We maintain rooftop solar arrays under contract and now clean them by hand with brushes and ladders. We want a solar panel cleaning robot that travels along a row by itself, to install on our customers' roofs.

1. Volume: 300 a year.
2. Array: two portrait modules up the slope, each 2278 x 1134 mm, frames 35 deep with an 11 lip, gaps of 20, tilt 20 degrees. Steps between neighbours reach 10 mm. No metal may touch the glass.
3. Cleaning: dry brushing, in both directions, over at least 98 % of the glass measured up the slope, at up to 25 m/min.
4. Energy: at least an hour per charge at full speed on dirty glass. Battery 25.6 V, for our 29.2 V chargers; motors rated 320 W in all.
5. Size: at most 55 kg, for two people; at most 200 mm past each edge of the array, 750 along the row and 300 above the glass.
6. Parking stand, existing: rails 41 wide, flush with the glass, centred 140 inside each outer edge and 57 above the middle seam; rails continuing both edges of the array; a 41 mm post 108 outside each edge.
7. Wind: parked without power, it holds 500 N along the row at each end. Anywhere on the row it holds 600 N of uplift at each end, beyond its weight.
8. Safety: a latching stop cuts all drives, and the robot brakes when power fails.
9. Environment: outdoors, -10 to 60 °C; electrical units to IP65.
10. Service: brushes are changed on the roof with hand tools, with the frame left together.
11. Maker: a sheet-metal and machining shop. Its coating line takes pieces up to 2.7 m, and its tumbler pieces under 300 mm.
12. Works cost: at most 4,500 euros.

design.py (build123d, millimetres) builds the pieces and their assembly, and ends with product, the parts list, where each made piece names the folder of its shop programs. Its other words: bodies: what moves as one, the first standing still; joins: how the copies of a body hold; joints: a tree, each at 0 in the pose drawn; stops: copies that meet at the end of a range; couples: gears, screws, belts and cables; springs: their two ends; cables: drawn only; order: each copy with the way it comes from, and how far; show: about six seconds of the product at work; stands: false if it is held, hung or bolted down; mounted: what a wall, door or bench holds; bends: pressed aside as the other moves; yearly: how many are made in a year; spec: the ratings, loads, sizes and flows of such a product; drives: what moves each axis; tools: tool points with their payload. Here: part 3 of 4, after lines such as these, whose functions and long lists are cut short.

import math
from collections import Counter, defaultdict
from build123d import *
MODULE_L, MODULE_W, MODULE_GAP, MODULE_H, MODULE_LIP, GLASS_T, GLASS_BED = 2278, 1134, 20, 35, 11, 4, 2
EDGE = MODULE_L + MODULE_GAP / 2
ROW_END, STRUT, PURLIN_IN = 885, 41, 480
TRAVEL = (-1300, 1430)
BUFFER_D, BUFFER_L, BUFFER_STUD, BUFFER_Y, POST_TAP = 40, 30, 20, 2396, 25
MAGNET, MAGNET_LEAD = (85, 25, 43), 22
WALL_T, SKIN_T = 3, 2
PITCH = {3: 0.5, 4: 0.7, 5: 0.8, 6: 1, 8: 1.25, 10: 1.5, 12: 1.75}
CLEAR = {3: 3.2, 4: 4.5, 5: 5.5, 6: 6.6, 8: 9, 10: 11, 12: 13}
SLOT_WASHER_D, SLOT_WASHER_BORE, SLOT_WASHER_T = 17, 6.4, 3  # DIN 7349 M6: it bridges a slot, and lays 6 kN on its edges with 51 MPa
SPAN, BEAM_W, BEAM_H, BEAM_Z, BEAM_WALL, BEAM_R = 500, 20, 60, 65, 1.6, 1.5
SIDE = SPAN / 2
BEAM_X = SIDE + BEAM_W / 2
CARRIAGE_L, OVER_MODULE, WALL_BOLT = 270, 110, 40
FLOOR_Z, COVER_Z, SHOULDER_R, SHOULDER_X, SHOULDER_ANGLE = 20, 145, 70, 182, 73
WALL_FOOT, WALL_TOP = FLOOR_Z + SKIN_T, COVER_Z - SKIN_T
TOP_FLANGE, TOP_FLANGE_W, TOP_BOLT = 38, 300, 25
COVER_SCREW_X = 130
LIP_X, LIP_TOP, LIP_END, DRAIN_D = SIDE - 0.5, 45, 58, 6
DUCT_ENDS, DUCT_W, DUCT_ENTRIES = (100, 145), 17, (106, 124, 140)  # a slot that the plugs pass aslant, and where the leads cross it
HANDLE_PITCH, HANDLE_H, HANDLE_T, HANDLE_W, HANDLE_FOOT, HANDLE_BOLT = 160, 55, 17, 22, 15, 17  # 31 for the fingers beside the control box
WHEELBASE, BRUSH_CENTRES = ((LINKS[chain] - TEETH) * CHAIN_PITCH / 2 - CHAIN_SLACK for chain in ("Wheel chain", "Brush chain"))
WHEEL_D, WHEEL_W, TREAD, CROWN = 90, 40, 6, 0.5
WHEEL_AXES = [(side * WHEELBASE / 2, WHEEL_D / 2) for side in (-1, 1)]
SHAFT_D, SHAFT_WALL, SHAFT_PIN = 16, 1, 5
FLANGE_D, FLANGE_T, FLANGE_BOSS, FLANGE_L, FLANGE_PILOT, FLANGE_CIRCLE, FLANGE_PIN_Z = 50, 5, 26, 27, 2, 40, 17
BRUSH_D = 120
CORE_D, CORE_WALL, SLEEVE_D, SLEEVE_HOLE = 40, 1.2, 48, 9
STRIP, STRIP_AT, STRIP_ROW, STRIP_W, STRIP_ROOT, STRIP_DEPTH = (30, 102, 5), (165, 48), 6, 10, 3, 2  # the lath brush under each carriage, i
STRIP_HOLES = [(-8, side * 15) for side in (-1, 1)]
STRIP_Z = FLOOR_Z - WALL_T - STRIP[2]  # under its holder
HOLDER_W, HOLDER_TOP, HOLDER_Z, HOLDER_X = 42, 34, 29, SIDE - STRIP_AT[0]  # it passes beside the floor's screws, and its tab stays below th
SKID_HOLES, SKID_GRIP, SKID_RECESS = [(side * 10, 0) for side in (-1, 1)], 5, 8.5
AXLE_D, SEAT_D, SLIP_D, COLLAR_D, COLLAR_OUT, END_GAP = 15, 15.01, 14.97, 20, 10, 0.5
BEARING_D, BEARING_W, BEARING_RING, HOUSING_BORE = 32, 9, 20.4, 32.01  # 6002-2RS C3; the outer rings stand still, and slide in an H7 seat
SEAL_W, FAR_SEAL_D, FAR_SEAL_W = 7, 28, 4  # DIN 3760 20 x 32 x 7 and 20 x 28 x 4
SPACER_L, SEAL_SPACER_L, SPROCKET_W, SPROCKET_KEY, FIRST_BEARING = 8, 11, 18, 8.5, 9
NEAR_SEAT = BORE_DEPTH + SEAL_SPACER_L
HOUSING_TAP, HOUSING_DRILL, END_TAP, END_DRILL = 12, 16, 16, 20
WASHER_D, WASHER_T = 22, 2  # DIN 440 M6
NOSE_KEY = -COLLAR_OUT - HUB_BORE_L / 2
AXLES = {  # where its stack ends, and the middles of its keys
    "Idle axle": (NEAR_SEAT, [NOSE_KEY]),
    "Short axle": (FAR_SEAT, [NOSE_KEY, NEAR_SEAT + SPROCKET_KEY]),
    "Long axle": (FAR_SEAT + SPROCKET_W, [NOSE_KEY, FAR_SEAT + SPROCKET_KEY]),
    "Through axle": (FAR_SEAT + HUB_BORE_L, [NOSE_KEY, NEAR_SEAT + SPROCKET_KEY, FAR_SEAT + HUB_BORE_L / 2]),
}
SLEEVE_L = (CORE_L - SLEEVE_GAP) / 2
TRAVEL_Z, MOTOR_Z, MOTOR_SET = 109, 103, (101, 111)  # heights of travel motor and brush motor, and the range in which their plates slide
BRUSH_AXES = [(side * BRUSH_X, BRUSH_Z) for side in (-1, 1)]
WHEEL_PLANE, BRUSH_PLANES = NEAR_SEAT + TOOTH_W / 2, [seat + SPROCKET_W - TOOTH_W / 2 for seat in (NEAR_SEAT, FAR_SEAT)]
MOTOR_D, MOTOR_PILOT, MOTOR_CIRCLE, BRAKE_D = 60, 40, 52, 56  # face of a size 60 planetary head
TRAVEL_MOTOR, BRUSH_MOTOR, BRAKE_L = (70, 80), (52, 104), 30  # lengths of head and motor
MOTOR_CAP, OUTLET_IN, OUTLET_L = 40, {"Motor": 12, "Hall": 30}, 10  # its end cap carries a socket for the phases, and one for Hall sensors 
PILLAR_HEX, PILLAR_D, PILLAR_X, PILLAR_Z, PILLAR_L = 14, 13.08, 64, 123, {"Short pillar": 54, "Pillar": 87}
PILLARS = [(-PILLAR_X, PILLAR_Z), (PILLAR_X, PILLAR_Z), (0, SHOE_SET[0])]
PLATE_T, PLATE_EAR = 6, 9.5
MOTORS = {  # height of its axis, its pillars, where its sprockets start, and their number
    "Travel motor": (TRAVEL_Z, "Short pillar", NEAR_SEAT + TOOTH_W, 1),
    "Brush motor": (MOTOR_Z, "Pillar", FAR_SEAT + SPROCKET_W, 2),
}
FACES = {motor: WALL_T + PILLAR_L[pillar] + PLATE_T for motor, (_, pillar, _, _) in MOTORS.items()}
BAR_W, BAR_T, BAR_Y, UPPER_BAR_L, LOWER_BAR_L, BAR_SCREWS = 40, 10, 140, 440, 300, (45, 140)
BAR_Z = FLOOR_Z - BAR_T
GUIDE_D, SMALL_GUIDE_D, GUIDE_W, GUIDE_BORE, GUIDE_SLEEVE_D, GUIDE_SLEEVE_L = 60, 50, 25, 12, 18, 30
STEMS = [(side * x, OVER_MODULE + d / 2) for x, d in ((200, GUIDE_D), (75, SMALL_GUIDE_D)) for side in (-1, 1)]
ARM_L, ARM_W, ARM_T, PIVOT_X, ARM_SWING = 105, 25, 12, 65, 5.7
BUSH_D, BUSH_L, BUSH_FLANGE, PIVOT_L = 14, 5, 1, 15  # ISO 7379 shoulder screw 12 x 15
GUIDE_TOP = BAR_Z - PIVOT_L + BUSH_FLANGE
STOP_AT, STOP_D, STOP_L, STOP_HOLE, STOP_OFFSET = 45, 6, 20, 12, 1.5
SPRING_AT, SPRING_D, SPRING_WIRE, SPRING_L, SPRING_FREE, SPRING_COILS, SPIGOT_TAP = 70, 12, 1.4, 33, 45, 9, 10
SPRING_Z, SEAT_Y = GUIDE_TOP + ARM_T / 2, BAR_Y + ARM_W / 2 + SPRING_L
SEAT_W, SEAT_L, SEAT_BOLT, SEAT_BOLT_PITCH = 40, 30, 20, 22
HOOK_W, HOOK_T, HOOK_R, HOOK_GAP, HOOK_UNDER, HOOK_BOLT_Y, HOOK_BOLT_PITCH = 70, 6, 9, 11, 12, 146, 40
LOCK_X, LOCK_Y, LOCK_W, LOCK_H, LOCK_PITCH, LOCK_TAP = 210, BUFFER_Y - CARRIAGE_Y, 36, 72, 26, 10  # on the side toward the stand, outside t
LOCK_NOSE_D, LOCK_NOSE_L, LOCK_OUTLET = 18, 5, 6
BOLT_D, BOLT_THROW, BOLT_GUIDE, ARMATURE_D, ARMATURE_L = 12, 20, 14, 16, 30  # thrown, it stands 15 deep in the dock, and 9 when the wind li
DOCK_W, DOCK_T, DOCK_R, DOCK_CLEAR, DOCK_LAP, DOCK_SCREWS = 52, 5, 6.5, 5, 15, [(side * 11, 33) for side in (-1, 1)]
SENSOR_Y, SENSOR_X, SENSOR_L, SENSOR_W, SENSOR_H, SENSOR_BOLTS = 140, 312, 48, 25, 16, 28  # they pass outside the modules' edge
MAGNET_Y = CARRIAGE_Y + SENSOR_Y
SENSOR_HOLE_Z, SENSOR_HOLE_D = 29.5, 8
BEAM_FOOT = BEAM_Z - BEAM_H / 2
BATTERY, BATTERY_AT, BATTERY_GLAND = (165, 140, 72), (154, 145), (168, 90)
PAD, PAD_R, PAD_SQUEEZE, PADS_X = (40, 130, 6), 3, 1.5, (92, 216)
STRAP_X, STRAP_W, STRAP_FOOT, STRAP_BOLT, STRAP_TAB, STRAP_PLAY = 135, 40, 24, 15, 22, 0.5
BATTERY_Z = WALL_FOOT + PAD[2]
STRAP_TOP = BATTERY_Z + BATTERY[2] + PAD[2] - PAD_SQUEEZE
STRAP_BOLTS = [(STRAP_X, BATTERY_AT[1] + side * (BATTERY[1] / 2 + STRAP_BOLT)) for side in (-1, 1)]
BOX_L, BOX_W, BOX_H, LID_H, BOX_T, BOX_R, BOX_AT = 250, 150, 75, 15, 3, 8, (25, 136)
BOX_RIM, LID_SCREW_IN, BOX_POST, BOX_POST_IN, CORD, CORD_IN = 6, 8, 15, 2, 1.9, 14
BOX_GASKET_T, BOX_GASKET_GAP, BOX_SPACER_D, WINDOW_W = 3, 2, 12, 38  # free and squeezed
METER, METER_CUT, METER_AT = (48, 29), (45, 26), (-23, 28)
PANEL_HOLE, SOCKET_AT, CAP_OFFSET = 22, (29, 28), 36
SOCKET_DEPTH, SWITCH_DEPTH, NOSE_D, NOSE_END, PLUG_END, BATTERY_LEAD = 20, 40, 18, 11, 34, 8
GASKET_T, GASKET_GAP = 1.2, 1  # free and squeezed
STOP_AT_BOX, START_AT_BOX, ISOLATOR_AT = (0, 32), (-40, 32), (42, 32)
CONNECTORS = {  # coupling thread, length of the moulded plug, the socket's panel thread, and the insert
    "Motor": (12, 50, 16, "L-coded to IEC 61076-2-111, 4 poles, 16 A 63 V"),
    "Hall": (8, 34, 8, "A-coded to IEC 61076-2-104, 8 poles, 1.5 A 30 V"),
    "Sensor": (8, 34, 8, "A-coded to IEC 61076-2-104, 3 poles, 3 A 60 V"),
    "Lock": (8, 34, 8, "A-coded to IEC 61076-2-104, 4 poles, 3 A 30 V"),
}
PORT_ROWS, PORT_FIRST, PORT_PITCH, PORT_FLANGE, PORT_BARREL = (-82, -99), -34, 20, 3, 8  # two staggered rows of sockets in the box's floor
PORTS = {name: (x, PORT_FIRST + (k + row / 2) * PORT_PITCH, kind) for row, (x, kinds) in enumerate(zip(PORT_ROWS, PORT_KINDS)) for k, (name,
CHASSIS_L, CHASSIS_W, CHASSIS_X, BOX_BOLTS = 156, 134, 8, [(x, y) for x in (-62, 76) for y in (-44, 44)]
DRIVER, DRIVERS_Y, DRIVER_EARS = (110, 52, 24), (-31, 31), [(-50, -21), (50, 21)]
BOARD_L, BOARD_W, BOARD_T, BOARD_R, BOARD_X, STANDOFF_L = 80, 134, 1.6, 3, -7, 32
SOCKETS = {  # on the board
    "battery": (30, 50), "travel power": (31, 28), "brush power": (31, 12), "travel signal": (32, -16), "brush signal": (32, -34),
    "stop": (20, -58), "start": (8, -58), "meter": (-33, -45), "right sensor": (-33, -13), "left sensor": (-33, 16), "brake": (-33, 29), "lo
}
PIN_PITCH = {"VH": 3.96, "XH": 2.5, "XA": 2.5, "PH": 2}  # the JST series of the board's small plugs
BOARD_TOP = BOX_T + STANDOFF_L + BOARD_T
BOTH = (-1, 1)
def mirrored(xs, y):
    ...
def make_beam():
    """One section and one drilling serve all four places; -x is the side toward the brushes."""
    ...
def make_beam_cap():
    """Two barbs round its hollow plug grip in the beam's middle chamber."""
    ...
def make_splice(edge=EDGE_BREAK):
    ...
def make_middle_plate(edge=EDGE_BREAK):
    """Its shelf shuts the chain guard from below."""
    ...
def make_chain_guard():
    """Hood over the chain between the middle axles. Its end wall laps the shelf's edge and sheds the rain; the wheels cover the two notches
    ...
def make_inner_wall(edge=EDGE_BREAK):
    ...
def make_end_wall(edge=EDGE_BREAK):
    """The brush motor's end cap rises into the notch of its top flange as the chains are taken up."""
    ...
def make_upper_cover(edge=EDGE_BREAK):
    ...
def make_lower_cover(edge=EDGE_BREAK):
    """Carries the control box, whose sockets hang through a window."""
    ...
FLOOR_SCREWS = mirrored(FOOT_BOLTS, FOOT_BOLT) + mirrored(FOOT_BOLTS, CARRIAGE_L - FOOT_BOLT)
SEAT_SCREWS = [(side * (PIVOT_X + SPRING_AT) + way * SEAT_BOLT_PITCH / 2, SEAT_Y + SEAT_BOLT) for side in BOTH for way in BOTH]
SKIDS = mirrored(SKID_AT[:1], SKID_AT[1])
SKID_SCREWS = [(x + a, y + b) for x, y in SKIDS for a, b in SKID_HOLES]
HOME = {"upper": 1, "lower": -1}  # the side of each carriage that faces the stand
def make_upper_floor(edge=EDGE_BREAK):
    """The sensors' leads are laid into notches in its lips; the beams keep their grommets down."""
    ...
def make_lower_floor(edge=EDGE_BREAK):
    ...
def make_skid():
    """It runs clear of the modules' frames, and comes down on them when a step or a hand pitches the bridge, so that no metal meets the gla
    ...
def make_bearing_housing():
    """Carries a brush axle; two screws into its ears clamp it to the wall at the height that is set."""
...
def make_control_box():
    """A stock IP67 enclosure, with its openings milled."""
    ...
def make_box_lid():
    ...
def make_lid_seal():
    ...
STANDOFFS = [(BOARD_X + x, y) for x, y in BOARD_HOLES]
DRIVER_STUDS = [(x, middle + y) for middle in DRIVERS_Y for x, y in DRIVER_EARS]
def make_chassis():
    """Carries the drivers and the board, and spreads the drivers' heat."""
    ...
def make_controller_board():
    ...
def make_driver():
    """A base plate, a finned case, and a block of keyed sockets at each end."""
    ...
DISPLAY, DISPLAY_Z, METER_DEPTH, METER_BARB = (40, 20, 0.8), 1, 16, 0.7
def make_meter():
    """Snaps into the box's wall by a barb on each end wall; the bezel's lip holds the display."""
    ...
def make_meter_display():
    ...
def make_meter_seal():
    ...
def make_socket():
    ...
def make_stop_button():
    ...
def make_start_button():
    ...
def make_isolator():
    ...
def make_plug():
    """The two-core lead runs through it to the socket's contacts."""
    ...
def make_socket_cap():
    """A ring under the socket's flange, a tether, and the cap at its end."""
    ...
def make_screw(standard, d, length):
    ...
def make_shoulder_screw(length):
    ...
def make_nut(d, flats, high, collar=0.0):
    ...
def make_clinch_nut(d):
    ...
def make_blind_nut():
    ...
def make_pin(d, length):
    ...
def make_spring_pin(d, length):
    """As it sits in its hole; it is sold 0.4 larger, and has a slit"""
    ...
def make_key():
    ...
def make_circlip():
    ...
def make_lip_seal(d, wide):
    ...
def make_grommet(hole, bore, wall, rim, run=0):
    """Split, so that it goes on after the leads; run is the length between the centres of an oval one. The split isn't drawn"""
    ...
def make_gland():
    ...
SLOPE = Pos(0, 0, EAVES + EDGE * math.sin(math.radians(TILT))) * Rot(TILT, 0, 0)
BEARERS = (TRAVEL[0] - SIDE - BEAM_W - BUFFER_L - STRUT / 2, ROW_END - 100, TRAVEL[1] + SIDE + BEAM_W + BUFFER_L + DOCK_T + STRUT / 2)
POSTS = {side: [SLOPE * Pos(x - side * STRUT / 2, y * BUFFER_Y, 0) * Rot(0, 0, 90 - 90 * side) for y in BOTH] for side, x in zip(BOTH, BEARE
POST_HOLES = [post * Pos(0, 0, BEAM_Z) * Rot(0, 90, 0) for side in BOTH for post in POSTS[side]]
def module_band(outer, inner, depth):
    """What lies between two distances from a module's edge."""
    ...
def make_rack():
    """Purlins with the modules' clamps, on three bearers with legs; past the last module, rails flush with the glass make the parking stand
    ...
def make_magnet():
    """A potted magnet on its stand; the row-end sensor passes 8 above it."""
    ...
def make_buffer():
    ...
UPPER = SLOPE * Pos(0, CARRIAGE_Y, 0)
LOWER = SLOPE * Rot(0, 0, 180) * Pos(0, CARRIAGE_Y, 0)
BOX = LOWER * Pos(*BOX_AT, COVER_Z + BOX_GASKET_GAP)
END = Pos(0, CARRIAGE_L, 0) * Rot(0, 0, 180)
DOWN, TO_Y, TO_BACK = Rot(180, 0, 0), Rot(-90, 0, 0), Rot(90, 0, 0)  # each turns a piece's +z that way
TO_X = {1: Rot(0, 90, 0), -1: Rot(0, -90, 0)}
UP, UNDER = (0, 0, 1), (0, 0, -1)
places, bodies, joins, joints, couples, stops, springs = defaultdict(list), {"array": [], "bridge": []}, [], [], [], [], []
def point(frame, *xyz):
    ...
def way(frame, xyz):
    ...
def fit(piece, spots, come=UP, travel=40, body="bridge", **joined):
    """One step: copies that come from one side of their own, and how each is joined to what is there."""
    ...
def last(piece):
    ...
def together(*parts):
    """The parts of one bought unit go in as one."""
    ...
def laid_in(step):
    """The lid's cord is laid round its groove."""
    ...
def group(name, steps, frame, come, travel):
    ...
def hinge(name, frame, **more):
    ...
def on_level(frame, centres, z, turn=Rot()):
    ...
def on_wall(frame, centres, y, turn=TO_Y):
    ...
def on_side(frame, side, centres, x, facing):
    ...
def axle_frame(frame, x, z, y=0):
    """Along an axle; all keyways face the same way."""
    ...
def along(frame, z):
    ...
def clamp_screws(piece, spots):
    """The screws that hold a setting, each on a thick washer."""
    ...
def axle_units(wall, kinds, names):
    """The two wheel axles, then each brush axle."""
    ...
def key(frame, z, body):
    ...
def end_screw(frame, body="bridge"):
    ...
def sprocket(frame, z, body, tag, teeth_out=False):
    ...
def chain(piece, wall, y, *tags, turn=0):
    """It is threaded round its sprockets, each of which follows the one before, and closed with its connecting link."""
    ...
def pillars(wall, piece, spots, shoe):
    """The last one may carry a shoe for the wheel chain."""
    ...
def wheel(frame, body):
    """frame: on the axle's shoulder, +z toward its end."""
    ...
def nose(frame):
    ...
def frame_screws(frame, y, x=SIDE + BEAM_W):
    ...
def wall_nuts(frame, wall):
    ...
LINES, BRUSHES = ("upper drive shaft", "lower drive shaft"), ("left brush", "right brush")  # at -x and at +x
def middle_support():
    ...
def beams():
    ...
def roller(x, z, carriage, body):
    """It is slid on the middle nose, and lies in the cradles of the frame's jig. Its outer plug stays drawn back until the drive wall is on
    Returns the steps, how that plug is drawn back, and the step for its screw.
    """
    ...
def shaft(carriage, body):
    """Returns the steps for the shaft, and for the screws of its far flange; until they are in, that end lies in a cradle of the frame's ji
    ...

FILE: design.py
def gearmotor(carriage, piece, body):
    """The teeth of its first sprocket stand 16 from the head's face."""
    (level, _, start, count), y = MOTORS[piece], FACES[piece]
    plate, face = carriage * Pos(0, y - PLATE_T, level) * TO_Y, axle_frame(carriage, 0, level, y)
    hinge(body, face)
    case = along(plate, PLATE_T) * Rot(0, 0, 180 * (carriage is UPPER))
    steps = [fit("Motor plate", plate), together(fit(piece, case, travel=60), fit(piece + " shaft", face, body=body)), fit("Motor screw", on_level(plate, MOTOR_SCREWS, 0, DOWN), travel=20),
             *[fit(kind + " plug", case * Pos(-MOTOR_D / 2, 0, z) * TO_X[-1], travel=12) for kind, z in OUTLETS[piece].items()]]
    outward = along(face, start - y) * DOWN
    for k in range(count):
        steps += sprocket(outward, k * SPROCKET_W, body, f"{body} {k + 1}")
    steps += end_screw(along(outward, count * SPROCKET_W), body)
    return [*group(body, steps, plate, UP, 70), *clamp_screws("Plate screw", on_wall(carriage, PILLARS, y))]


def drive_wall(carriage, kinds, names, piece, motor):
    """An inner wall with its four axles, two wheels and gearmotor."""
    steps = [fit("Inner wall", carriage)]
    wall = last("Inner wall")
    steps += [*wall_nuts(carriage, wall), fit("M4 clinch nut", on_level(carriage, mirrored([COVER_SCREW_X], TOP_BOLT), WALL_TOP - WALL_T, DOWN), travel=5, press=wall)]
    steps += [fit("M4 clinch nut", on_side(carriage, side, [(STRIP_AT[1], HOLDER_Z)], SIDE - WALL_T, -1), travel=5, press=wall) for side in BOTH]
    steps += axle_units(carriage, kinds, names)
    for axis, kind, body in zip(WHEEL_AXES + BRUSH_AXES, kinds, names):
        frame, stack = axle_frame(carriage, *axis), AXLES[kind][0]
        if kind == "Long axle":
            steps += [fit("Long spacer", along(frame, NEAR_SEAT), travel=45, body=body)]
        if kind != "Idle axle":
            steps += sprocket(frame, stack - SPROCKET_W, body, body, body in BRUSHES)
        steps += end_screw(along(frame, stack), body)
        if body in BRUSHES:
            steps += [key(frame, NOSE_KEY, body)]
    steps += pillars(carriage, MOTORS[piece][1], PILLARS, carriage is UPPER) + gearmotor(carriage, piece, motor)
    hinge(names[1], axle_frame(carriage, *WHEEL_AXES[1]))
    for axis, body in zip(WHEEL_AXES, names):
        steps += wheel(nose(axle_frame(carriage, *axis)), body)
    return steps


def lower_drive():
    steps = drive_wall(LOWER, ("Short axle", "Short axle", "Idle axle", "Idle axle"), ("lower drive shaft", "lower wheel", *BRUSHES[::-1]), "Travel motor", "travel motor")
    return steps + [chain("Travel chain", LOWER, WHEEL_PLANE, "lower drive shaft", "travel motor 1", "lower wheel")]


def upper_drive():
    steps = drive_wall(UPPER, ("Short axle", "Short axle", "Short axle", "Long axle"), ("upper drive shaft", "upper wheel", *BRUSHES), "Brush motor", "brush motor")
    return steps + [chain("Wheel chain", UPPER, WHEEL_PLANE, "upper drive shaft", "upper wheel"), chain("Brush chain", UPPER, BRUSH_PLANES[0], "left brush", "brush motor 2"),
                    chain("Brush chain", UPPER, BRUSH_PLANES[1], "brush motor 1", "right brush", turn=180)]


def end_wall(carriage):
    frame = carriage * END
    steps = [fit("End wall", frame)]
    wall = last("End wall")
    steps += [*wall_nuts(frame, wall), fit("M6 clinch nut", on_level(frame, mirrored([HANDLE_PITCH / 2], HANDLE_BOLT), WALL_TOP - WALL_T, DOWN), travel=5, press=wall)]
    return group(f"end wall {len(places['End wall'])}", steps, carriage, (0, 1, 0), 60) + frame_screws(carriage, CARRIAGE_L - WALL_BOLT)


def guide_roller(frame, piece, on="bridge"):
    name = f"guide roller {len(places['Guide roller']) + len(places['Small guide roller']) + 1}"
    hinge(name, frame, on=on)
    return together(fit(piece + " sleeve", frame, UNDER, 35, on), fit(piece, frame, body=name))


def parking_lock(carriage, end):
    frame, name = carriage * Pos(HOME[end] * LOCK_X, LOCK_Y, WALL_FOOT), end + " bolt"
    unit = together(fit("Parking lock", frame, travel=10), fit("Parking bolt", frame, body=name))
    joints.append({"name": name, "type": "slide", "on": "bridge", "moves": name, "at": point(frame, 0, 0, 0), "axis": way(frame, UNDER), "range": [0, BOLT_THROW], "after": {"travel": TRAVEL[1]}})
    stops.extend({"joint": name, "at": at, "between": unit["put"]} for at in (0, BOLT_THROW))
    return [unit, fit("Lock screw", on_level(frame, LOCK_SCREWS, -SKIN_T, DOWN), travel=12)]


def lath(carriage, end):
    """Both laths stand on the side away from the stand: at each end of the row they leave the last module before the robot turns back. Each goes in and out from that side, on its holder."""
    home = HOME[end]
    frame = carriage * Pos(-home * STRIP_AT[0], STRIP_AT[1], FLOOR_Z) * Rot(0, 0, 90 + 90 * home)
    strip = along(frame, STRIP_Z - FLOOR_Z)
    steps = [fit("Strip holder", frame), together(fit("Strip back", strip, UNDER), fit("Strip bristles", strip, glue=last("Strip back"))),
             fit("Sheet screw", on_level(strip, STRIP_HOLES, 0, DOWN), travel=25)]
    return group(end + " lath", steps, frame, (1, 0, 0), 130) + [fit("Strip screw", frame * Pos(HOLDER_X + WALL_T, 0, HOLDER_Z - FLOOR_Z) * TO_X[1], travel=15)]


def floor(carriage, end):
    pan = end.title() + " floor"
    return [fit(pan, carriage), fit("M4 clinch nut", on_level(carriage, SKID_SCREWS, WALL_FOOT), travel=5, press=last(pan)),
            fit(end.title() + " guide bar", carriage, UNDER), fit("Bar screw", on_level(carriage, mirrored(BAR_SCREWS, BAR_Y), WALL_FOOT), travel=15),
            fit("Skid", on_level(carriage, SKIDS, FLOOR_Z), UNDER), fit("Skid screw", on_level(carriage, SKID_SCREWS, FLOOR_Z - SKID_GRIP, DOWN), travel=25), *parking_lock(carriage, end)]


def upper_floor():
    steps = floor(UPPER, "upper")
    steps += [fit("Guide stem", on_level(UPPER, STEMS, GUIDE_TOP), UNDER), fit("Stem nut", on_level(UPPER, STEMS, WALL_FOOT), travel=20)]
    for frame, piece in zip(on_level(UPPER, STEMS, GUIDE_TOP), ["Guide roller"] * 2 + ["Small guide roller"] * 2):
        steps += [guide_roller(frame, piece), *end_screw(along(frame, -GUIDE_SLEEVE_L) * DOWN)]
    return steps + [fit("Sensor grommet", on_side(UPPER, side, [(SENSOR_Y, SENSOR_HOLE_Z)], LIP_X, -1), (side, 0, 0), 25) for side in BOTH]


def guide_arm(side):
    name = "left arm" if side > 0 else "right arm"
    pivot = LOWER * Pos(side * PIVOT_X, BAR_Y, SPRING_Z) * Rot(0, 90 - 90 * side, 0)
    tip, seat = LOWER * Pos(side * (PIVOT_X + ARM_L), BAR_Y, GUIDE_TOP), LOWER * Pos(side * (PIVOT_X + SPRING_AT), SEAT_Y, 0)
    spring = pivot * Pos(SPRING_AT, ARM_W / 2, 0) * TO_Y
    hinge(name, pivot, range=[0, ARM_SWING])  # from the module's frame outward; off the array the spring takes it 1.9 further in, to the same pin
    arm = [fit("Guide arm", pivot, body=name)]
    arm += [fit("Arm bush", along(pivot * turn, ARM_T / 2), travel=8, body=name, press=last("Guide arm")) for turn in (Rot(), DOWN)]
    arm += [fit("Spigot screw", spring, travel=12, body=name), guide_roller(tip, "Guide roller", name), fit("Roller screw", along(tip, -GUIDE_SLEEVE_L) * DOWN, travel=50, body=name)]
    steps = [fit("Stop pin", LOWER * Pos(side * (PIVOT_X + STOP_AT), BAR_Y + STOP_OFFSET, FLOOR_Z - STOP_L), UNDER, 15, press="Lower guide bar-1"), *group(name, arm, LOWER, UNDER, 30),
             fit("Pivot screw", LOWER * Pos(side * PIVOT_X, BAR_Y, BAR_Z - PIVOT_L) * DOWN, travel=35), fit("Arm spring", spring, travel=10)]
    parts = [fit("Spring seat", seat), fit("Seat spigot", seat * Pos(0, 0, SPRING_Z) * TO_BACK, travel=15), fit("Seat nut", seat * Pos(0, WALL_T, SPRING_Z) * TO_Y, travel=12)]
    springs.append({"copy": last("Arm spring"), "from": [name, point(spring, 0, 0, 0)], "to": ["bridge", point(spring, 0, 0, SPRING_L)]})
    stops.extend({"joint": name, "at": end, "between": pair} for end, pair in ((0, [last("Guide roller"), "Module frame-1"]), (ARM_SWING, [last("Guide arm"), last("Stop pin")])))
    steps += [{"group": name + " seat", "steps": parts}, {"put": [f"@{name} seat"], "path": [way(LOWER, (0, 8, 0)), way(LOWER, (0, 0, -40))]}]
    return [*steps, fit("M5 sheet screw", on_level(seat, mirrored([SEAT_BOLT_PITCH / 2], SEAT_BOLT), FLOOR_Z - WALL_T, DOWN), travel=12)]

def lower_floor():
    steps = floor(LOWER, "lower")
    steps[1:1] = [fit("M5 clinch nut", on_level(LOWER, SEAT_SCREWS, WALL_FOOT), travel=5, press="Lower floor-1"),
                  fit("M5 clinch nut", on_level(LOWER, STRAP_BOLTS, FLOOR_Z, DOWN), travel=5, press="Lower floor-1")]
    steps += guide_arm(-1) + guide_arm(1)
    steps += [fit("Battery pad", on_level(LOWER, [(x, BATTERY_AT[1]) for x in PADS_X], WALL_FOOT), glue="Lower floor-1"), fit("Battery", LOWER * Pos(*BATTERY_AT, BATTERY_Z))]
    strap = [fit("Battery strap", LOWER * Pos(STRAP_X, BATTERY_AT[1], 0)), fit("Battery pad", LOWER * Pos(STRAP_X, BATTERY_AT[1], STRAP_TOP - PAD[2]), UNDER, 90, glue="Battery strap-1")]
    return [*steps, *group("battery strap", strap, LOWER, UP, 90), fit("M5 sheet screw", on_level(LOWER, STRAP_BOLTS, WALL_FOOT + SKIN_T), travel=12),
            fit("Battery plug", LOWER * Pos(*BATTERY_GLAND, BATTERY_Z + BATTERY[2]), travel=15)]


def sensor(side):
    frame = UPPER * Pos(side * BEAM_X, SENSOR_Y, BEAM_FOOT) * Rot(0, 0, 90 - 90 * side)
    steps = [fit("Sensor bracket", frame), fit("Row-end sensor", along(frame, -WALL_T), UNDER), fit("Sensor screw", on_level(frame, SENSOR_SCREWS, 0), travel=15)]
    return group(f"sensor {len(places['Sensor bracket'])}", steps, frame, UNDER, 20) + [fit("Bracket screw", on_level(frame, BRACKET_SCREWS, -WALL_T, DOWN), travel=12)]


def on_box_end(side, y, z):
    """On the outside of an end of the control box, +z outward and +x across the box."""
    return BOX * Location(Plane((side * BOX_L / 2, y, z), (0, 1, 0), (side, 0, 0)))


def seal(piece, frame):
    """A flat seal, which both faces squeeze alike."""
    return fit(piece, along(frame, (GASKET_GAP - GASKET_T) / 2), travel=12)


def through_wall(piece, frame, thread, wall):
    """A gland or socket with its seal and locknut."""
    return [seal(f"M{thread} seal", frame), fit(piece, along(frame, GASKET_GAP), travel=10), fit(f"M{thread} locknut", along(frame, -wall) * DOWN, travel=8)]


def control_box():
    steps = [fit("Control box", BOX)]
    for x, y, kind in PORTS.values():
        steps += through_wall(kind + " socket", BOX * Pos(x, y, 0) * Rot(0, 0, 30) * DOWN, CONNECTORS[kind][2], BOX_T)
    meter, socket = on_box_end(-1, *METER_AT), on_box_end(-1, *SOCKET_AT)
    steps += [seal("Meter seal", meter), together(fit("Battery meter", along(meter, GASKET_GAP), travel=20, snap="Control box-1"), fit("Meter display", along(meter, GASKET_GAP + DISPLAY_Z))),
              seal("Socket cap", socket), fit("Socket", along(socket, GASKET_GAP), travel=25), fit("Panel nut", along(socket, -BOX_T) * DOWN, travel=18)]
    chassis = [fit("Chassis", along(BOX, BOX_T)), fit("Standoff", on_level(BOX, STANDOFFS, BOX_T), UNDER, 35, press="Chassis-1"), fit("Driver stud", on_level(BOX, DRIVER_STUDS, BOX_T), UNDER, 15, press="Chassis-1"),
               fit("Motor driver", on_level(BOX, [(0, y) for y in DRIVERS_Y], BOX_T + SKIN_T)), fit("Driver nut", on_level(BOX, DRIVER_STUDS, BOX_T + SKIN_T + 3)),
               fit("Controller board", BOX * Pos(BOARD_X, 0, BOX_T + STANDOFF_L)), fit("Board screw", on_level(BOX, STANDOFFS, BOARD_TOP), travel=10)]
    switches = []
    for piece, spot in (("Stop button", STOP_AT_BOX), ("Start button", START_AT_BOX), ("Isolator", ISOLATOR_AT)):
        frame = on_box_end(1, *spot)
        switches += [seal("Panel seal", frame), fit(piece, along(frame, GASKET_GAP), travel=45), fit("Panel nut", along(frame, -BOX_T) * DOWN, travel=38)]
    return [*group("control box", steps, BOX, UP, 30), *group("chassis", chassis, BOX, UP, 65), fit("Box screw", on_level(BOX, BOX_BOLTS, BOX_T + SKIN_T), travel=20), *switches,
            laid_in(fit("Lid seal", along(BOX, BASE_H - 0.8 * CORD))), fit("Box lid", along(BOX, BASE_H)), fit("Lid screw", on_level(BOX, LID_SCREWS, BASE_H + 8), travel=25),
            fit("Battery plug", along(socket, GASKET_GAP), travel=15)]


def lower_cover():
    """Cover and box come off as one: raised by the leads' slack, with the gland eased, they are unplugged from below."""
    return [fit("Lower cover", LOWER), fit("Blind nut", on_level(BOX, BOX_BOLTS, -BOX_GASKET_GAP - SKIN_T, DOWN), travel=5, press="Lower cover-1"),
            fit("Box gasket", along(BOX, -(BOX_GASKET_GAP + BOX_GASKET_T) / 2), travel=10), fit("Box spacer", on_level(BOX, BOX_BOLTS, -BOX_GASKET_GAP), travel=10), *control_box(),
            *through_wall("Battery gland", LOWER * Pos(*BATTERY_GLAND, COVER_Z), 16, SKIN_T),
            *[fit(kind + " plug", BOX * Pos(x, y, -GASKET_GAP - PORT_FLANGE) * DOWN, travel=12) for x, y, kind in PORTS.values()]]


def close(carriage):
    handle = carriage * Pos(0, CARRIAGE_L - HANDLE_BOLT, COVER_Z)
    return [fit("Sheet screw", on_level(carriage, mirrored([COVER_SCREW_X], TOP_BOLT), COVER_Z), travel=12), fit("Handle", handle),
            fit("Handle screw", on_level(handle, mirrored([HANDLE_PITCH / 2], 0), HANDLE_FOOT), travel=60)]


def robot():
    steps = middle_support() + beams()
    for carriage, name, drive, pan in ((LOWER, "lower", lower_drive, lower_floor), (UPPER, "upper", upper_drive, upper_floor)):
        rollers, drawn_back, plug_screws = zip(*[roller(*axis, carriage, body) for axis, body in zip(BRUSH_AXES, BRUSHES)])
        line, flange_screws = shaft(carriage, name + " drive shaft")
        wall, put = group(name + " drive", drive(), carriage, (0, 1, 0), 35)
        steps += [*rollers[0], *rollers[1], *line, wall, {**put, "aside": dict(drawn_back)}, *frame_screws(carriage, WALL_BOLT), flange_screws, *plug_screws, *end_wall(carriage)]
        steps += [*group(name + " floor", pan(), carriage, UNDER, 125), fit("Sheet screw", on_level(carriage, FLOOR_SCREWS, FLOOR_Z, DOWN), travel=12)]
        steps += lath(carriage, name)
    for side in BOTH:
        steps += sensor(side)
    return steps + group("lower cover", lower_cover(), LOWER, UP, 40) + close(LOWER) + [fit("Upper cover", UPPER)] + close(UPPER)


def array():
    modules = [SLOPE * Pos(ROW_END - MODULE_W / 2 - k * (MODULE_W + MODULE_GAP), side * (EDGE - MODULE_L / 2), 0) for k in (0, 1) for side in BOTH]
    magnets = [SLOPE * Pos(x - side * MAGNET_LEAD, MAGNET_Y, -MODULE_H) for side, x in zip(BOTH, BEARERS[::2])]
    spots = {"Rack": Pos(), "Module frame": modules, "Module seal": modules, "Module glass": modules, "Row-end magnet": magnets}
    return together(*[fit(piece, at, body="array") for piece, at in spots.items()])


def row_ends():
    """A dock bolted through each post of the stand, and a buffer on all four posts."""
    steps = [fit("Dock", POSTS[1], (-1, 0, 0), body="array")]
    steps += [fit("Dock screw", [spot for post in POSTS[1] for spot in on_side(post, -1, DOCK_SCREWS, DOCK_T, 1)], travel=60, body="array"),
              fit("Dock nut", [spot for post in POSTS[1] for spot in on_side(post, 1, DOCK_SCREWS, STRUT, 1)], travel=15, body="array")]
    steps += [fit("Buffer", [post * Pos(-DOCK_T * (side > 0), 0, BEAM_Z) * TO_X[-1] for post in POSTS[side]], body="array") for side in BOTH]
    stops.extend({"joint": "travel", "at": end, "between": [f"Beam-{beam}", f"Buffer-{buffer}"]} for end, beam, buffer in zip(TRAVEL, (1, 3), (2, 4)))
    return steps


# The bridge stands on its eight tyres and hangs on the upper guide rollers. The tyres drive it by their grip on the glass: 190 N and 28 m/min at the motor's rating.
# Without power the travel motor's brake holds them with 330 N, more than they grip.
# To park, it creeps on to the stand's buffers and lets both bolts drop; to leave, it leans on the buffers, which unloads the bolts, and draws them.
joints.append({"name": "travel", "type": "slide", "on": "array", "moves": "bridge", "at": point(SLOPE, 0, 0, 0), "axis": (1, 0, 0), "range": TRAVEL})
order = [array(), *row_ends(), *group("robot", robot(), SLOPE, UP, 120)]
for carriage in (LOWER, UPPER):
    order += [fit("Hook", carriage, (0, 1, 0), 70), fit("Hook screw", on_level(carriage, HOOK_SCREWS, BAR_Z - HOOK_T, DOWN), travel=15)]


# ---------------------------------------------------------------- leads

def lead(d, *corners, colour="black rubber"):
    """A lead through the corners, which are rounded to 3.3 of its diameters."""
    points = [Vector(c) for c in corners]
    through = [(points[0], (points[1] - points[0]).normalized())]
    for a, b, c in zip(points, points[1:], points[2:]):
        u, v = (b - a).normalized(), (c - b).normalized()
        half = math.radians(u.get_angle(v)) / 2
        reach, rise = 3.3 * d * math.tan(half), 3.3 * d * (1 / math.cos(half) - 1)
        through += [(b - u * reach, u), (b + (v - u).normalized() * rise, (u + v).normalized()), (b + v * reach, v)]
    through += [(points[-1], (points[-1] - points[-2]).normalized())]
    return {"d": d, "finish": colour, "through": [["bridge", tuple(p), tuple(u)] for p, u in through]}


def loop(d, *corners):
    """A lead that hangs in one free curve through the points."""
    points = [Vector(c) for c in corners]
    runs = [(b - a).normalized() for a, b in zip(points, points[1:])]
    ways = [(u + v).normalized() for u, v in zip(runs[:1] + runs, runs + runs[-1:])]
    return {"d": d, "finish": "black rubber", "through": [["bridge", tuple(p), tuple(u)] for p, u in zip(points, ways)]}


def in_box(*points):
    return [point(BOX, *p) for p in points]


def pad(name, above=0, dx=0, dy=0):
    x, y = SOCKETS[name]
    return BOARD_X + x + dx, y + dy, BOARD_TOP + above


def into_beam(carriage, side, entry, rise, lane):
    """From inside a carriage, aslant through a grommet, to a lane of the beam's middle chamber; rise and lane are measured from the beam's middle."""
    x, slant, hole = SIDE + BEAM_WALL / 2, math.tan(math.radians(40)), DUCT_ENTRIES[entry]
    depth, level = BEAM_X + lane[0] - x, lane[1]
    return [point(carriage, side * (x + step), hole - step * slant - back, BEAM_Z + z) for step, back, z in ((-40, 0, rise), (depth, 0, rise), (depth, 16, level))[:2 + (level != rise)]]


def under(name, z):
    """From the plug that hangs under the box, down to a height in the carriage."""
    x, y, kind = PORTS[name]
    return [point(LOWER, BOX_AT[0] + x, BOX_AT[1] + y, height) for height in (COVER_Z + BOX_GASKET_GAP - GASKET_GAP - PORT_FLANGE - CONNECTORS[kind][1], z)]


def up_the_beam(name, entry, rise, lane, *run):
    """From its plug under the box, through the beam, and on along a run in the upper carriage."""
    return lead(LEAD_D[PORTS[name][2]], *under(name, BEAM_Z + rise), *into_beam(LOWER, -1, entry, rise, lane), *into_beam(UPPER, 1, entry, rise, lane)[::-1], *[point(UPPER, *p) for p in run])


def in_carriage(name, z, *run):
    """From its plug under the box, along a run in the lower carriage."""
    return lead(LEAD_D[PORTS[name][2]], *under(name, z), *[point(LOWER, *p) for p in run])


def to_motor(motor, kind, side, out, z):
    """From a height, so far out to one side, up and into a motor's plug."""
    y, level = FACES[motor] + OUTLETS[motor][kind], MOTORS[motor][0]
    return [(side * out, y, z), (side * out, y, level), (side * (MOTOR_D / 2 + CONNECTORS[kind][1]), y, level)][z == level:]


def to_lock(side, x, y, z):
    top = WALL_FOOT + LOCK_H + LOCK_OUTLET
    return (side * x, y, z), (side * x, y, top + 16), (side * LOCK_X, LOCK_Y, top + 16), (side * LOCK_X, LOCK_Y, top)


def to_port(d, name, *corners, dx=0):
    """In the box, down to the back of a socket."""
    x, y, _ = PORTS[name]
    return lead(d, *in_box(*corners, (x + dx, y, corners[-1][2]), (x + dx, y, PORT_BARREL - GASKET_GAP)), colour="grey rubber")


def to_driver(name, y, dx=0):
    top, x = pad(name, 24, dx), DRIVER[0] / 2 - 3
    return pad(name, 0, dx), top, (x, y, top[2]), (x, y, BOX_T + SKIN_T + DRIVER[2])


def to_switch(y, z, height):
    return (SWITCH_BACK - 16, y, height), (SWITCH_BACK - 16, y, z), (SWITCH_BACK, y, z)


def from_board(name, dx, y, z):
    top = pad(name, 28, dx)
    return pad(name, 0, dx), top, *to_switch(y, z, top[2])


def pair(d, route, colours=("red", "black")):
    """Two leads side by side in the box; route gives the corners of the one on either side."""
    return [lead(d, *in_box(*route(side)), colour=colour + " rubber") for side, colour in zip(BOTH, colours)]


BATTERY_LOOP = [(133, -43, 78), (105, -36, 98), (55, -33, 106), (0, -43, 106), (-70, -55, 100), (-135, -58, 82), (-176, -45, 54), (-196, -14, 33), (-193, 10, 28), (-180, 24, 28)]
SOCKET_FACE, DRIVER_OUT = -BOX_L / 2 - GASKET_GAP, BOX_T + SKIN_T + DRIVER[2] - 3.5
SENSOR_TAIL, SWITCH_BACK = SENSOR_X - SENSOR_L / 2, BOX_L / 2 + GASKET_GAP - SWITCH_DEPTH
RISER_X, UNDER_LID = -90, BOX_H - 8
LEAD_D = {"Motor": 8, "Hall": 5, "Sensor": 4, "Lock": 4}
PAST_STEM = [(226, 190, SENSOR_HOLE_Z), (226, SENSOR_Y, SENSOR_HOLE_Z), (SENSOR_TAIL, SENSOR_Y, SENSOR_HOLE_Z)]

# Battery rail: 25.6 V from the pack's 30 A fuse and protection board, 17 A at full power and 27 A at peak; 2 x 2.5 mm2 through plug, socket and two-pole isolator to the board's 25 A fuse.
# Drive rail: the same 25.6 V behind the board's 30 A contactor relay, clamped by a 28 V suppressor; 2 x 2.5 mm2 to each 15 A driver.
# It is precharged through 68 ohms before the relay closes, and measured: a relay that sticks is found, and the drivers stay off.
# The stop button's normally closed contact feeds the relay's coil, the precharge, the brake (24 V, 0.25 A, spring-applied; two cores from the board to the travel motor's Hall socket) and the locks.
# Parking locks (24 V, each 0.8 A to draw and 0.1 A to hold, thrown by their springs): one output of the board, behind its 2 A fuse; 2 x 0.34 mm2 to each, by M8 socket and plug.
# Logic rails: 5 V 1 A and 3.3 V 0.3 A, made on the board, for the microcontroller, the radio and the drivers' inputs.
# Travel motor (6.3 A, peak 12.6) and brush motor (10.4 A, peak 14.6): the phases go from each driver, which limits them to 15 A, to an L-coded M12 socket of 16 A, and on by a cordset of 4 x 1.5 mm2.
# Their five Hall cores go apart, to an 8-pole M8 socket of 1.5 A, and on by a shielded cordset of 8 x 0.14 mm2.
# The drivers brake by shorting the windings. Their 4 W of loss (12 at full power) leaves by chassis and box walls, 8 to 20 K over the air.
# Row-end sensors: 3 x 0.34 mm2, shielded, by plug and socket to board inputs. Start button: a board input. Meter: across the battery rail, behind the fuse.
# Each small two-pole lead has a plug series of its own, so that none fits another's socket: stop button VH (0.5 mm2, 1.9 A), start button PH (0.2 mm2), brake XA, meter XH.
# The five leads in the beam are drawn through with their plugs on, the thick one first (plugs of 15 x 50 and 11 x 34, a slot of 17 x 62, a chamber of 16.8 x 26), and drawn back before the splice is parted.
# The battery's lead gets its plugs on the bench, once it is through the gland.
# The leads in the beam share a braided sleeve, which guards them at the splice; it isn't drawn
cables = [
    loop(BATTERY_LEAD, point(LOWER, *BATTERY_GLAND, BATTERY_Z + BATTERY[2] + NOSE_END), *[point(LOWER, *BATTERY_GLAND, COVER_Z + z) for z in (10, 30, 50)],
         *in_box(*BATTERY_LOOP, *[(SOCKET_FACE - x, *SOCKET_AT) for x in (PLUG_END + 4, PLUG_END, NOSE_END)])),  # battery to socket
    *pair(3.6, lambda side: [(x, SOCKET_AT[0] + 2 * side, z) for x, z in ((SOCKET_FACE + SOCKET_DEPTH, SOCKET_AT[1]), (RISER_X, SOCKET_AT[1]), (RISER_X, UNDER_LID))]
          + [*to_switch(ISOLATOR_AT[0] - 4.5 + 2 * side, ISOLATOR_AT[1], UNDER_LID)]),
    *pair(3.6, lambda side: from_board("battery", 3.6 * side, ISOLATOR_AT[0] + 4.5 + 2 * side, ISOLATOR_AT[1])),
    *pair(1.8, lambda side: from_board("stop", PIN_PITCH["VH"] / 2 * side, STOP_AT_BOX[0] - 4 * side, STOP_AT_BOX[1]), ("yellow", "yellow")),
    *pair(1.4, lambda side: from_board("start", PIN_PITCH["PH"] / 2 * side, START_AT_BOX[0] - 4 * side, START_AT_BOX[1]), ("green", "black")),
    *pair(3.6, lambda side: to_driver("travel power", DRIVERS_Y[1] + 7 - 2.5 * side, 2.5 * side)),
    *pair(3.6, lambda side: to_driver("brush power", DRIVERS_Y[0] + 7 + 2.5 * side, 2.5 * side)),
    *[lead(3, *in_box(*to_driver(name, y - 7)), colour="grey rubber") for name, y in (("travel signal", DRIVERS_Y[1]), ("brush signal", DRIVERS_Y[0]))],  # five cores
    *pair(1.8, lambda side: [pad("meter", 0, 0, 1.25 * side), pad("meter", 18, 0, 1.25 * side)]
          + [(x, METER_AT[0] - 17 + 3 * side, z) for x, z in ((RISER_X - 8, BOARD_TOP + 18), (RISER_X - 8, METER_AT[1]), (METER_DEPTH - GASKET_GAP - BOX_L / 2, METER_AT[1]))]),
    *[to_port(d, name, (-DRIVER[0] / 2, DRIVERS_Y[k] + y, DRIVER_OUT)) for d, name, k, y in ((5.5, "brush power", 0, -3), (3.5, "brush Hall", 0, 11), (3.5, "travel Hall", 1, -12), (5.5, "travel power", 1, -3))],
    to_port(2.2, "travel Hall", pad("brake"), pad("brake", 16), dx=-2.9),  # two cores
    *[to_port(3, name, pad("locks", 0, 0, y), pad("locks", 22, 0, y)) for name, y in (("upper lock", -2.5), ("lower lock", 2.5))],
    to_port(4, "right sensor", pad("right sensor"), pad("right sensor", 24)),
    to_port(4, "left sensor", pad("left sensor"), pad("left sensor", 24), (RISER_X + 10, PORTS["left sensor"][1], BOARD_TOP + 24)),
    in_carriage("travel power", 45, *to_motor("Travel motor", "Motor", -1, 125, 45)),
    in_carriage("travel Hall", 50, *to_motor("Travel motor", "Hall", -1, 135, 50)),
    in_carriage("lower lock", 88, *to_lock(-1, LOCK_X, 180, 88)),
    up_the_beam("brush power", 0, 0, (2, 0), *to_motor("Brush motor", "Motor", 1, 125, MOTOR_Z)),
    up_the_beam("brush Hall", 1, -3, (-3, -8), (150, 170, BEAM_Z - 3), *to_motor("Brush motor", "Hall", 1, 100, BEAM_Z - 3)),
    up_the_beam("upper lock", 1, 3, (-3, 8), *to_lock(1, 197, 168, BEAM_Z + 3)),
    up_the_beam("right sensor", 2, -3, (4, -8), (185, 190, BEAM_Z - 3), (185, 190, SENSOR_HOLE_Z), *PAST_STEM),
    up_the_beam("left sensor", 2, 3, (4, 8), (175, 200, BEAM_Z + 3), (140, 205, SENSOR_HOLE_Z), *[(-x, y, z) for x, y, z in PAST_STEM]),
]

if __name__ == "__main__":
    def copies(piece, shape):
        return [place * shape for place in places[piece]]

    sleeve = make_guide_sleeve()
    assembly = Compound(children=[
        *copies("Rack", make_rack()),  # Rack
        *copies("Module frame", module_band(0, MODULE_LIP, MODULE_H)),  # Module frame
        *copies("Module seal", module_band(MODULE_LIP, MODULE_LIP + GLASS_BED, GLASS_T)),  # Module seal
        *copies("Module glass", module_band(MODULE_LIP + GLASS_BED, 0, GLASS_T)),  # Module glass
        *copies("Buffer", make_buffer()),  # Buffer
        *copies("Row-end magnet", make_magnet()),  # Row-end magnet
        *copies("Beam", make_beam()),  # Beam
        *copies("Beam cap", make_beam_cap()),  # Beam cap
        *copies("Splice", make_splice()),  # Splice
        *copies("Middle plate", make_middle_plate()),  # Middle plate
        *copies("Chain guard", make_chain_guard()),  # Chain guard
        *copies("Inner wall", make_inner_wall()),  # Inner wall
        *copies("End wall", make_end_wall()),  # End wall
        *copies("Upper cover", make_upper_cover()),  # Upper cover
        *copies("Lower cover", make_lower_cover()),  # Lower cover
        *copies("Upper floor", make_upper_floor()),  # Upper floor
        *copies("Lower floor", make_lower_floor()),  # Lower floor
        *copies("Bearing housing", make_bearing_housing()),  # Bearing housing
        *copies("Twin housing", make_twin_housing()),  # Twin housing
        *copies("Idle axle", make_idle_axle()),  # Idle axle
        *copies("Short axle", make_short_axle()),  # Short axle
        *copies("Long axle", make_long_axle()),  # Long axle
        *copies("Through axle", make_through_axle()),  # Through axle
        *copies("Short spacer", make_short_spacer()),  # Short spacer
        *copies("Seal spacer", make_seal_spacer()),  # Seal spacer
        *copies("Long spacer", make_long_spacer()),  # Long spacer
        *copies("Wheel hub", make_wheel_hub()),  # Wheel hub
        *copies("Tyre", make_tyre()),  # Tyre
        *copies("Shaft", make_shaft()),  # Shaft
        *copies("Shaft flange", make_shaft_flange()),  # Shaft flange
        *copies("Brush core", make_brush_core()),  # Brush core
        *copies("Brush plug", make_brush_plug()),  # Brush plug
        *copies("Motor plate", make_motor_plate()),  # Motor plate
        *copies("Pillar", make_pillar()),  # Pillar
        *copies("Short pillar", make_short_pillar()),  # Short pillar
        *copies("Chain shoe", make_chain_shoe()),  # Chain shoe
        *copies("Upper guide bar", make_upper_guide_bar()),  # Upper guide bar
        *copies("Lower guide bar", make_lower_guide_bar()),  # Lower guide bar
        *copies("Guide stem", make_guide_stem()),  # Guide stem
        *copies("Guide arm", make_guide_arm()),  # Guide arm
        *copies("Arm spring", make_arm_spring()),  # Arm spring
        *copies("Spring seat", make_spring_seat()),  # Spring seat
        *copies("Hook", make_hook()),  # Hook
        *copies("Skid", make_skid()),  # Skid
        *copies("Dock", make_dock()),  # Dock
        *copies("Sensor bracket", make_sensor_bracket()),  # Sensor bracket
        *copies("Strip holder", make_strip_holder()),  # Strip holder
        *copies("Battery strap", make_battery_strap()),  # Battery strap
        *copies("Battery pad", make_battery_pad()),  # Battery pad
        *copies("Box gasket", make_box_gasket()),  # Box gasket
        *copies("Chassis", make_chassis()),  # Chassis
        *copies("Controller board", make_controller_board()),  # Controller board
        *copies("Brush sleeve", make_brush_sleeve()),  # Brush sleeve
        *copies("Bristles", make_bristles()),  # Bristles
        *copies("Strip back", make_strip_back()),  # Strip back
        *copies("Strip bristles", make_strip_bristles()),  # Strip bristles
        *copies("Travel motor", make_gearmotor(*TRAVEL_MOTOR, BRAKE_L)),  # Travel motor
        *copies("Travel motor shaft", make_motor_shaft("Travel motor")),  # Travel motor shaft
        *copies("Brush motor", make_gearmotor(*BRUSH_MOTOR)),  # Brush motor
        *copies("Brush motor shaft", make_motor_shaft("Brush motor")),  # Brush motor shaft
        *copies("Motor plug", make_lead_plug("Motor")),  # Motor plug
        *copies("Motor socket", make_lead_socket("Motor")),  # Motor socket
        *copies("Hall plug", make_lead_plug("Hall")),  # Hall plug
        *copies("Hall socket", make_lead_socket("Hall")),  # Hall socket
        *copies("Sensor plug", make_lead_plug("Sensor")),  # Sensor plug
        *copies("Sensor socket", make_lead_socket("Sensor")),  # Sensor socket
        *copies("Lock plug", make_lead_plug("Lock")),  # Lock plug
        *copies("Lock socket", make_lead_socket("Lock")),  # Lock socket
        *copies("Parking lock", make_parking_lock()),  # Parking lock
        *copies("Parking bolt", make_parking_bolt()),  # Parking bolt
        *copies("Sprocket", make_sprocket()),  # Sprocket
        *copies("Travel chain", make_chain("Travel chain")),  # Travel chain
        *copies("Wheel chain", make_chain("Wheel chain")),  # Wheel chain
        *copies("Brush chain", make_chain("Brush chain")),  # Brush chain
        *copies("Bearing outer ring", ring(BEARING_D, BEARING_RING + 0.1, BEARING_W)),  # Bearing outer ring
        *copies("Bearing inner ring", ring(BEARING_RING, AXLE_D, BEARING_W)),  # Bearing inner ring
        *copies("Circlip", make_circlip()),  # Circlip
        *copies("Lip seal", make_lip_seal(BEARING_D, SEAL_W)),  # Lip seal
        *copies("Far lip seal", make_lip_seal(FAR_SEAL_D, FAR_SEAL_W)),  # Far lip seal
        *copies("Key", make_key()),  # Key
        *copies("Guide roller", make_guide_roller(GUIDE_D, coned=True)),  # Guide roller
        *copies("Guide roller sleeve", sleeve),  # Guide roller sleeve
        *copies("Small guide roller", make_guide_roller(SMALL_GUIDE_D)),  # Small guide roller
        *copies("Small guide roller sleeve", sleeve),  # Small guide roller sleeve
        *copies("Arm bush", make_arm_bush()),  # Arm bush
        *copies("Row-end sensor", make_sensor()),  # Row-end sensor
        *copies("Handle", make_handle()),  # Handle
        *copies("Battery", make_battery()),  # Battery
        *copies("Control box", make_control_box()),  # Control box
        *copies("Box lid", make_box_lid()),  # Box lid
        *copies("Lid seal", make_lid_seal()),  # Lid seal
        *copies("Motor driver", make_driver()),  # Motor driver
        *copies("Battery meter", make_meter()),  # Battery meter
        *copies("Meter display", make_meter_display()),  # Meter display
        *copies("Meter seal", make_meter_seal()),  # Meter seal
        *copies("Socket", make_socket()),  # Socket
        *copies("Socket cap", make_socket_cap()),  # Socket cap
        *copies("Battery plug", make_plug()),  # Battery plug
        *copies("Stop button", make_stop_button()),  # Stop button
        *copies("Start button", make_start_button()),  # Start button
        *copies("Isolator", make_isolator()),  # Isolator
        *copies("Panel nut", make_nut(PANEL_HOLE, 26, 4)),  # Panel nut
        *copies("Panel seal", ring(PANEL_HOLE + 5, PANEL_HOLE, GASKET_T)),  # Panel seal
        *copies("M16 seal", ring(19, 16, GASKET_T)),  # M16 seal
        *copies("M8 seal", ring(11, 8, GASKET_T)),  # M8 seal
        *copies("Battery gland", make_gland()),  # Battery gland
        *copies("M16 locknut", make_nut(16, 20, 4)),  # M16 locknut
        *copies("M8 locknut", make_nut(8, 11, 4)),  # M8 locknut
        *copies("Duct grommet", make_grommet(DUCT_W, 14, BEAM_WALL, 19.6, DUCT_ENDS[1] - DUCT_ENDS[0])),  # Duct grommet
        *copies("Sensor grommet", make_grommet(SENSOR_HOLE_D, 4.5, SKIN_T, 10.5)),  # Sensor grommet
        *copies("Frame screw", make_screw("ISO7380", 6, 30)),  # Frame screw
        *copies("End screw", make_screw("ISO7380", 6, 16)),  # End screw
        *copies("Plate screw", make_screw("ISO7380", 6, 20)),  # Plate screw
        *copies("Bar screw", make_screw("ISO7380", 6, 12)),  # Bar screw
        *copies("Height screw", make_screw("ISO7380", 6, 16)),  # Height screw
        *copies("Hook screw", make_screw("ISO7380", 6, 14)),  # Hook screw
        *copies("Housing screw", make_screw("ISO7380", 5, 12)),  # Housing screw
        *copies("M5 sheet screw", make_screw("ISO7380", 5, 8)),  # M5 sheet screw
        *copies("Box screw", make_screw("ISO7380", 5, 16)),  # Box screw
        *copies("Bracket screw", make_screw("ISO7380", 5, 8)),  # Bracket screw
        *copies("Sheet screw", make_screw("ISO7380", 4, 8)),  # Sheet screw
        *copies("Sensor screw", make_screw("ISO7380", 4, 12)),  # Sensor screw
        *copies("Strip screw", make_screw("ISO7380", 4, 10)),  # Strip screw
        *copies("Skid screw", make_screw("ISO7380", 4, 10)),  # Skid screw
        *copies("Lock screw", make_screw("ISO7380", 4, 10)),  # Lock screw
        *copies("Dock screw", make_screw("ISO4762", 6, 55)),  # Dock screw
        *copies("Handle screw", make_screw("ISO4762", 6, 25)),  # Handle screw
        *copies("Motor screw", make_screw("ISO7380", 5, 14)),  # Motor screw
        *copies("Seat spigot", make_screw("ISO4762", 5, 12)),  # Seat spigot
        *copies("Plug screw", make_screw("ISO4762", 5, 10)),  # Plug screw
        *copies("Spigot screw", make_screw("ISO4762", 5, 8)),  # Spigot screw
        *copies("Flange screw", make_screw("ISO4762", 4, 12)),  # Flange screw
        *copies("Lid screw", make_screw("ISO7045", 4, 16)),  # Lid screw
        *copies("Board screw", make_screw("ISO7045", 3, 6)),  # Board screw

        *copies("Pivot screw", make_shoulder_screw(PIVOT_L)),  # Pivot screw
        *copies("Roller screw", make_shoulder_screw(GUIDE_SLEEVE_L)),  # Roller screw
        *copies("End washer", ring(WASHER_D, CLEAR[6], WASHER_T)),  # End washer
        *copies("Slot washer", ring(SLOT_WASHER_D, SLOT_WASHER_BORE, SLOT_WASHER_T)),  # Slot washer
        *copies("Box spacer", ring(BOX_SPACER_D, 5.3, BOX_GASKET_GAP)),  # Box spacer
        *copies("Splice nut", make_nut(6, 10, 5.2, 1.8)),  # Splice nut
        *copies("Dock nut", make_nut(6, 10, 5.2, 1.8)),  # Dock nut
        *copies("Seat nut", make_nut(5, 8, 4.7, 1.5)),  # Seat nut
        *copies("Stem nut", make_nut(12, 18, 10.8)),  # Stem nut
        *copies("Driver nut", make_nut(4, 7, 3.2, 1.8)),  # Driver nut
        *copies("Slot nut", make_slot_nut()),  # Slot nut
        *copies("M4 clinch nut", make_clinch_nut(4)),  # M4 clinch nut
        *copies("M5 clinch nut", make_clinch_nut(5)),  # M5 clinch nut
        *copies("M6 clinch nut", make_clinch_nut(6)),  # M6 clinch nut
        *copies("Blind nut", make_blind_nut()),  # Blind nut
        *copies("Standoff", ring(4.2, 3, STANDOFF_L)),  # Standoff
        *copies("Driver stud", make_pin(4, 12)),  # Driver stud
        *copies("Stop pin", make_spring_pin(STOP_D, STOP_L)),  # Stop pin
        *copies("Shaft pin", make_spring_pin(SHAFT_PIN, FLANGE_BOSS)),  # Shaft pin
    ])

YELLOW, STAINLESS, ALUMINIUM, BLACK = "#f5b81e paint", "stainless steel", "aluminium", "black plastic"
SHEET, BAR, EXTRUSION, INOX, INOX_BAR = "aluminium 5052-H32", "aluminium 6061-T6", "aluminium 6063-T6", "stainless steel 304", "stainless steel 303"


def made(material, finish, *pieces):
    return {piece: {"folder": piece.lower().replace(" ", "_"), "material": material, "finish": finish} for piece in pieces}


def bought(name, material, finish, grams=None, *threads, **more):
    return {"bought": name, "material": material, "finish": finish, **({"grams": grams} if grams else {}), **({"threads": list(threads)} if threads else {}), **more}


def thread(male, d, start, end, at=(0, 0), pitch=None):
    return {"male": male, "d": d, "pitch": pitch or PITCH[d], "from": [*at, start], "to": [*at, end]}


def motor_threads(motor):
    sockets = [{"male": True, "d": CONNECTORS[kind][0], "pitch": 1, "from": [-MOTOR_D / 2, 0, z], "to": [-MOTOR_D / 2 - OUTLET_L, 0, z]} for kind, z in OUTLETS[motor].items()]
    return sockets + [thread(False, 5, 0, 10, at) for at in MOTOR_SCREWS]


def standard(extra="", **names):
    return {piece.replace("_", " "): {"bought": name + extra, "finish": STAINLESS} for piece, name in names.items()}


ARRAY = "solar array: four modules 2278 x 1134 on a 20 degree rack, with parking rails and row-end magnets"
TRAVEL_UNIT = "brushless geared motor 24 V 120 W 3000 rpm, 30:1, with spring-applied brake 0.5 N m 24 V 6 W, keyed shaft 15 x 32, Hall sensors, M12 power and M8 signal sockets, IP65"
BRUSH_UNIT = "brushless geared motor 24 V 200 W 3000 rpm, 10:1, keyed shaft 15 x 50, Hall sensors, M12 power and M8 signal sockets, IP65"
SLEEVE_UNIT = f"roller brush sleeve {BRUSH_D} x {SLEEVE_L:g}, bore {CORE_D}, 0.2 mm nylon in staggered helical rows of tufts, end tufts splayed"
STRIP_UNIT = f"lath brush {STRIP[1]} x {STRIP[0]}, 0.2 mm nylon set in resin, trim 14"
LOCK_UNIT = f"solenoid locking bolt 24 V, 19 W to draw and 2.5 W to hold, locked by its spring without power, bolt {BOLT_D}, throw {BOLT_THROW}, side load 1.5 kN, with lead, IP65"
BEARING_UNIT = "ball bearing 6002-2RS C3, 15 x 32 x 9"
BOX_UNIT, METER_UNIT = "polycarbonate enclosure 250 x 150 x 75, IP67", "battery meter 8 to 70 V, 48 x 29, front IP65"
ROLLER_UNIT, SMALL_ROLLER_UNIT = (f"polyurethane guide roller {d} x 25{form} on two 6001-2RS bearings" for d, form in ((GUIDE_D, " with a lead-in cone,"), (SMALL_GUIDE_D, "")))
PATCH = " with locking patch"  # DIN 267-28
FINE, CONNECTOR_GRAMS = {8: 1, 12: 1, 16: 1.5}, {8: 7, 12: 20}
POST_THREADS = [{"male": False, "d": 8, "pitch": PITCH[8], "from": point(spot, 0, 0, 0), "to": point(spot, 0, 0, POST_TAP)} for spot in POST_HOLES]
SHAFT_THREADS, BARREL = {motor: thread(False, 6, tip, tip + END_TAP) for motor, tip in MOTOR_TIPS.items()}, thread(True, PANEL_HOLE, 0, -12, pitch=1.5)
ROLL = math.degrees(2 / WHEEL_D)  # degrees of a wheel for each millimetre of travel


def sweep_to(x, brush, seconds):
    """A pass at 25 m/min; the wheels roll without slip and the brushes turn against them."""
    guides = {f"guide roller {k}": math.degrees(2 * x / d) for k, d in enumerate((GUIDE_D,) * 2 + (-GUIDE_D,) * 2 + (-SMALL_GUIDE_D,) * 2, 1)}
    return {"move": {"travel": x, "lower drive shaft": x * ROLL, "left brush": brush, **guides}, "seconds": seconds, "steady": True}


product = {
    "name": "Solar panel cleaning robot",
    "yearly": 300,
    "pieces": {
        **made(EXTRUSION, YELLOW, "Beam"),
        **made("TPE", "#f5b81e plastic", "Beam cap"),
        **made(SHEET, YELLOW, "Splice", "Middle plate", "Chain guard", "Inner wall", "End wall", "Upper cover", "Lower cover", "Upper floor", "Lower floor"),
        **made(SHEET, ALUMINIUM, "Battery strap", "Chassis", "Hook", "Dock"),
        **made(BAR, ALUMINIUM, "Bearing housing", "Twin housing", "Short spacer", "Long spacer", "Brush plug", "Motor plate", *PILLAR_L, "Upper guide bar", "Lower guide bar", "Guide arm"),
        **made(BAR, "#e3b54a anodised aluminium", "Wheel hub", "Shaft flange"),
        **made("TPU", "#e6bd62 plastic", "Tyre"),
        **made(EXTRUSION, ALUMINIUM, "Brush core"),
        **made(INOX_BAR, STAINLESS, *AXLES, "Guide stem", "Seal spacer"),
        **made("acetal (POM)", "white plastic", "Chain shoe"),
        **made("acetal (POM)", BLACK, "Skid"),
        **made(INOX, STAINLESS, "Shaft", "Arm spring", "Spring seat", "Sensor bracket", "Strip holder"),
        **made("foam", "black foam", "Battery pad", "Box gasket"),
        **made("FR4", "green", "Controller board"),
        "Rack": bought(ARRAY, "steel", "zinc steel", None, *POST_THREADS, prop=True),
        "Module frame": bought(ARRAY, "aluminium", ALUMINIUM, prop=True),
        "Module seal": bought(ARRAY, "silicone", "white rubber", prop=True),
        "Module glass": bought(ARRAY, "glass", "#33415e paint", prop=True),
        "Buffer": bought(f"rubber buffer {BUFFER_D} x {BUFFER_L} with M8 x {BUFFER_STUD} stud", "rubber", "black rubber", None, thread(True, 8, 0, -BUFFER_STUD), prop=True),
        "Row-end magnet": bought(ARRAY, "PBT", BLACK, prop=True),
        "Brush sleeve": bought(SLEEVE_UNIT, "PP", "#5c6068 plastic", 495),
        "Bristles": bought(SLEEVE_UNIT, "nylon bristles", "#141416 plastic", 220),
        "Strip back": bought(STRIP_UNIT, "PVC", BLACK),
        "Strip bristles": bought(STRIP_UNIT, "nylon bristles", "#141416 plastic", 7),
        "Travel motor": bought(TRAVEL_UNIT, "steel", "black paint", 2250, *motor_threads("Travel motor")),
        "Travel motor shaft": bought(TRAVEL_UNIT, "steel", "steel", 115, SHAFT_THREADS["Travel motor"]),
        "Brush motor": bought(BRUSH_UNIT, "steel", "black paint", 2000, *motor_threads("Brush motor")),
        "Brush motor shaft": bought(BRUSH_UNIT, "steel", "steel", 140, SHAFT_THREADS["Brush motor"]),
        **{kind + " plug": bought(f"moulded circular plug M{d}, {insert}, IP67", "PA6", BLACK, CONNECTOR_GRAMS[d], thread(False, d, 2, OUTLET_L, pitch=FINE[d])) for kind, (d, _, _, insert) in CONNECTORS.items()},
        **{kind + " socket": bought(f"circular panel socket M{d}, {insert}, IP67", "zinc", "chrome", CONNECTOR_GRAMS[d], thread(True, panel, 0, -PORT_BARREL, pitch=FINE[panel]),
                                    thread(True, d, PORT_FLANGE, PORT_FLANGE + OUTLET_L, pitch=FINE[d])) for kind, (d, _, panel, insert) in CONNECTORS.items()},
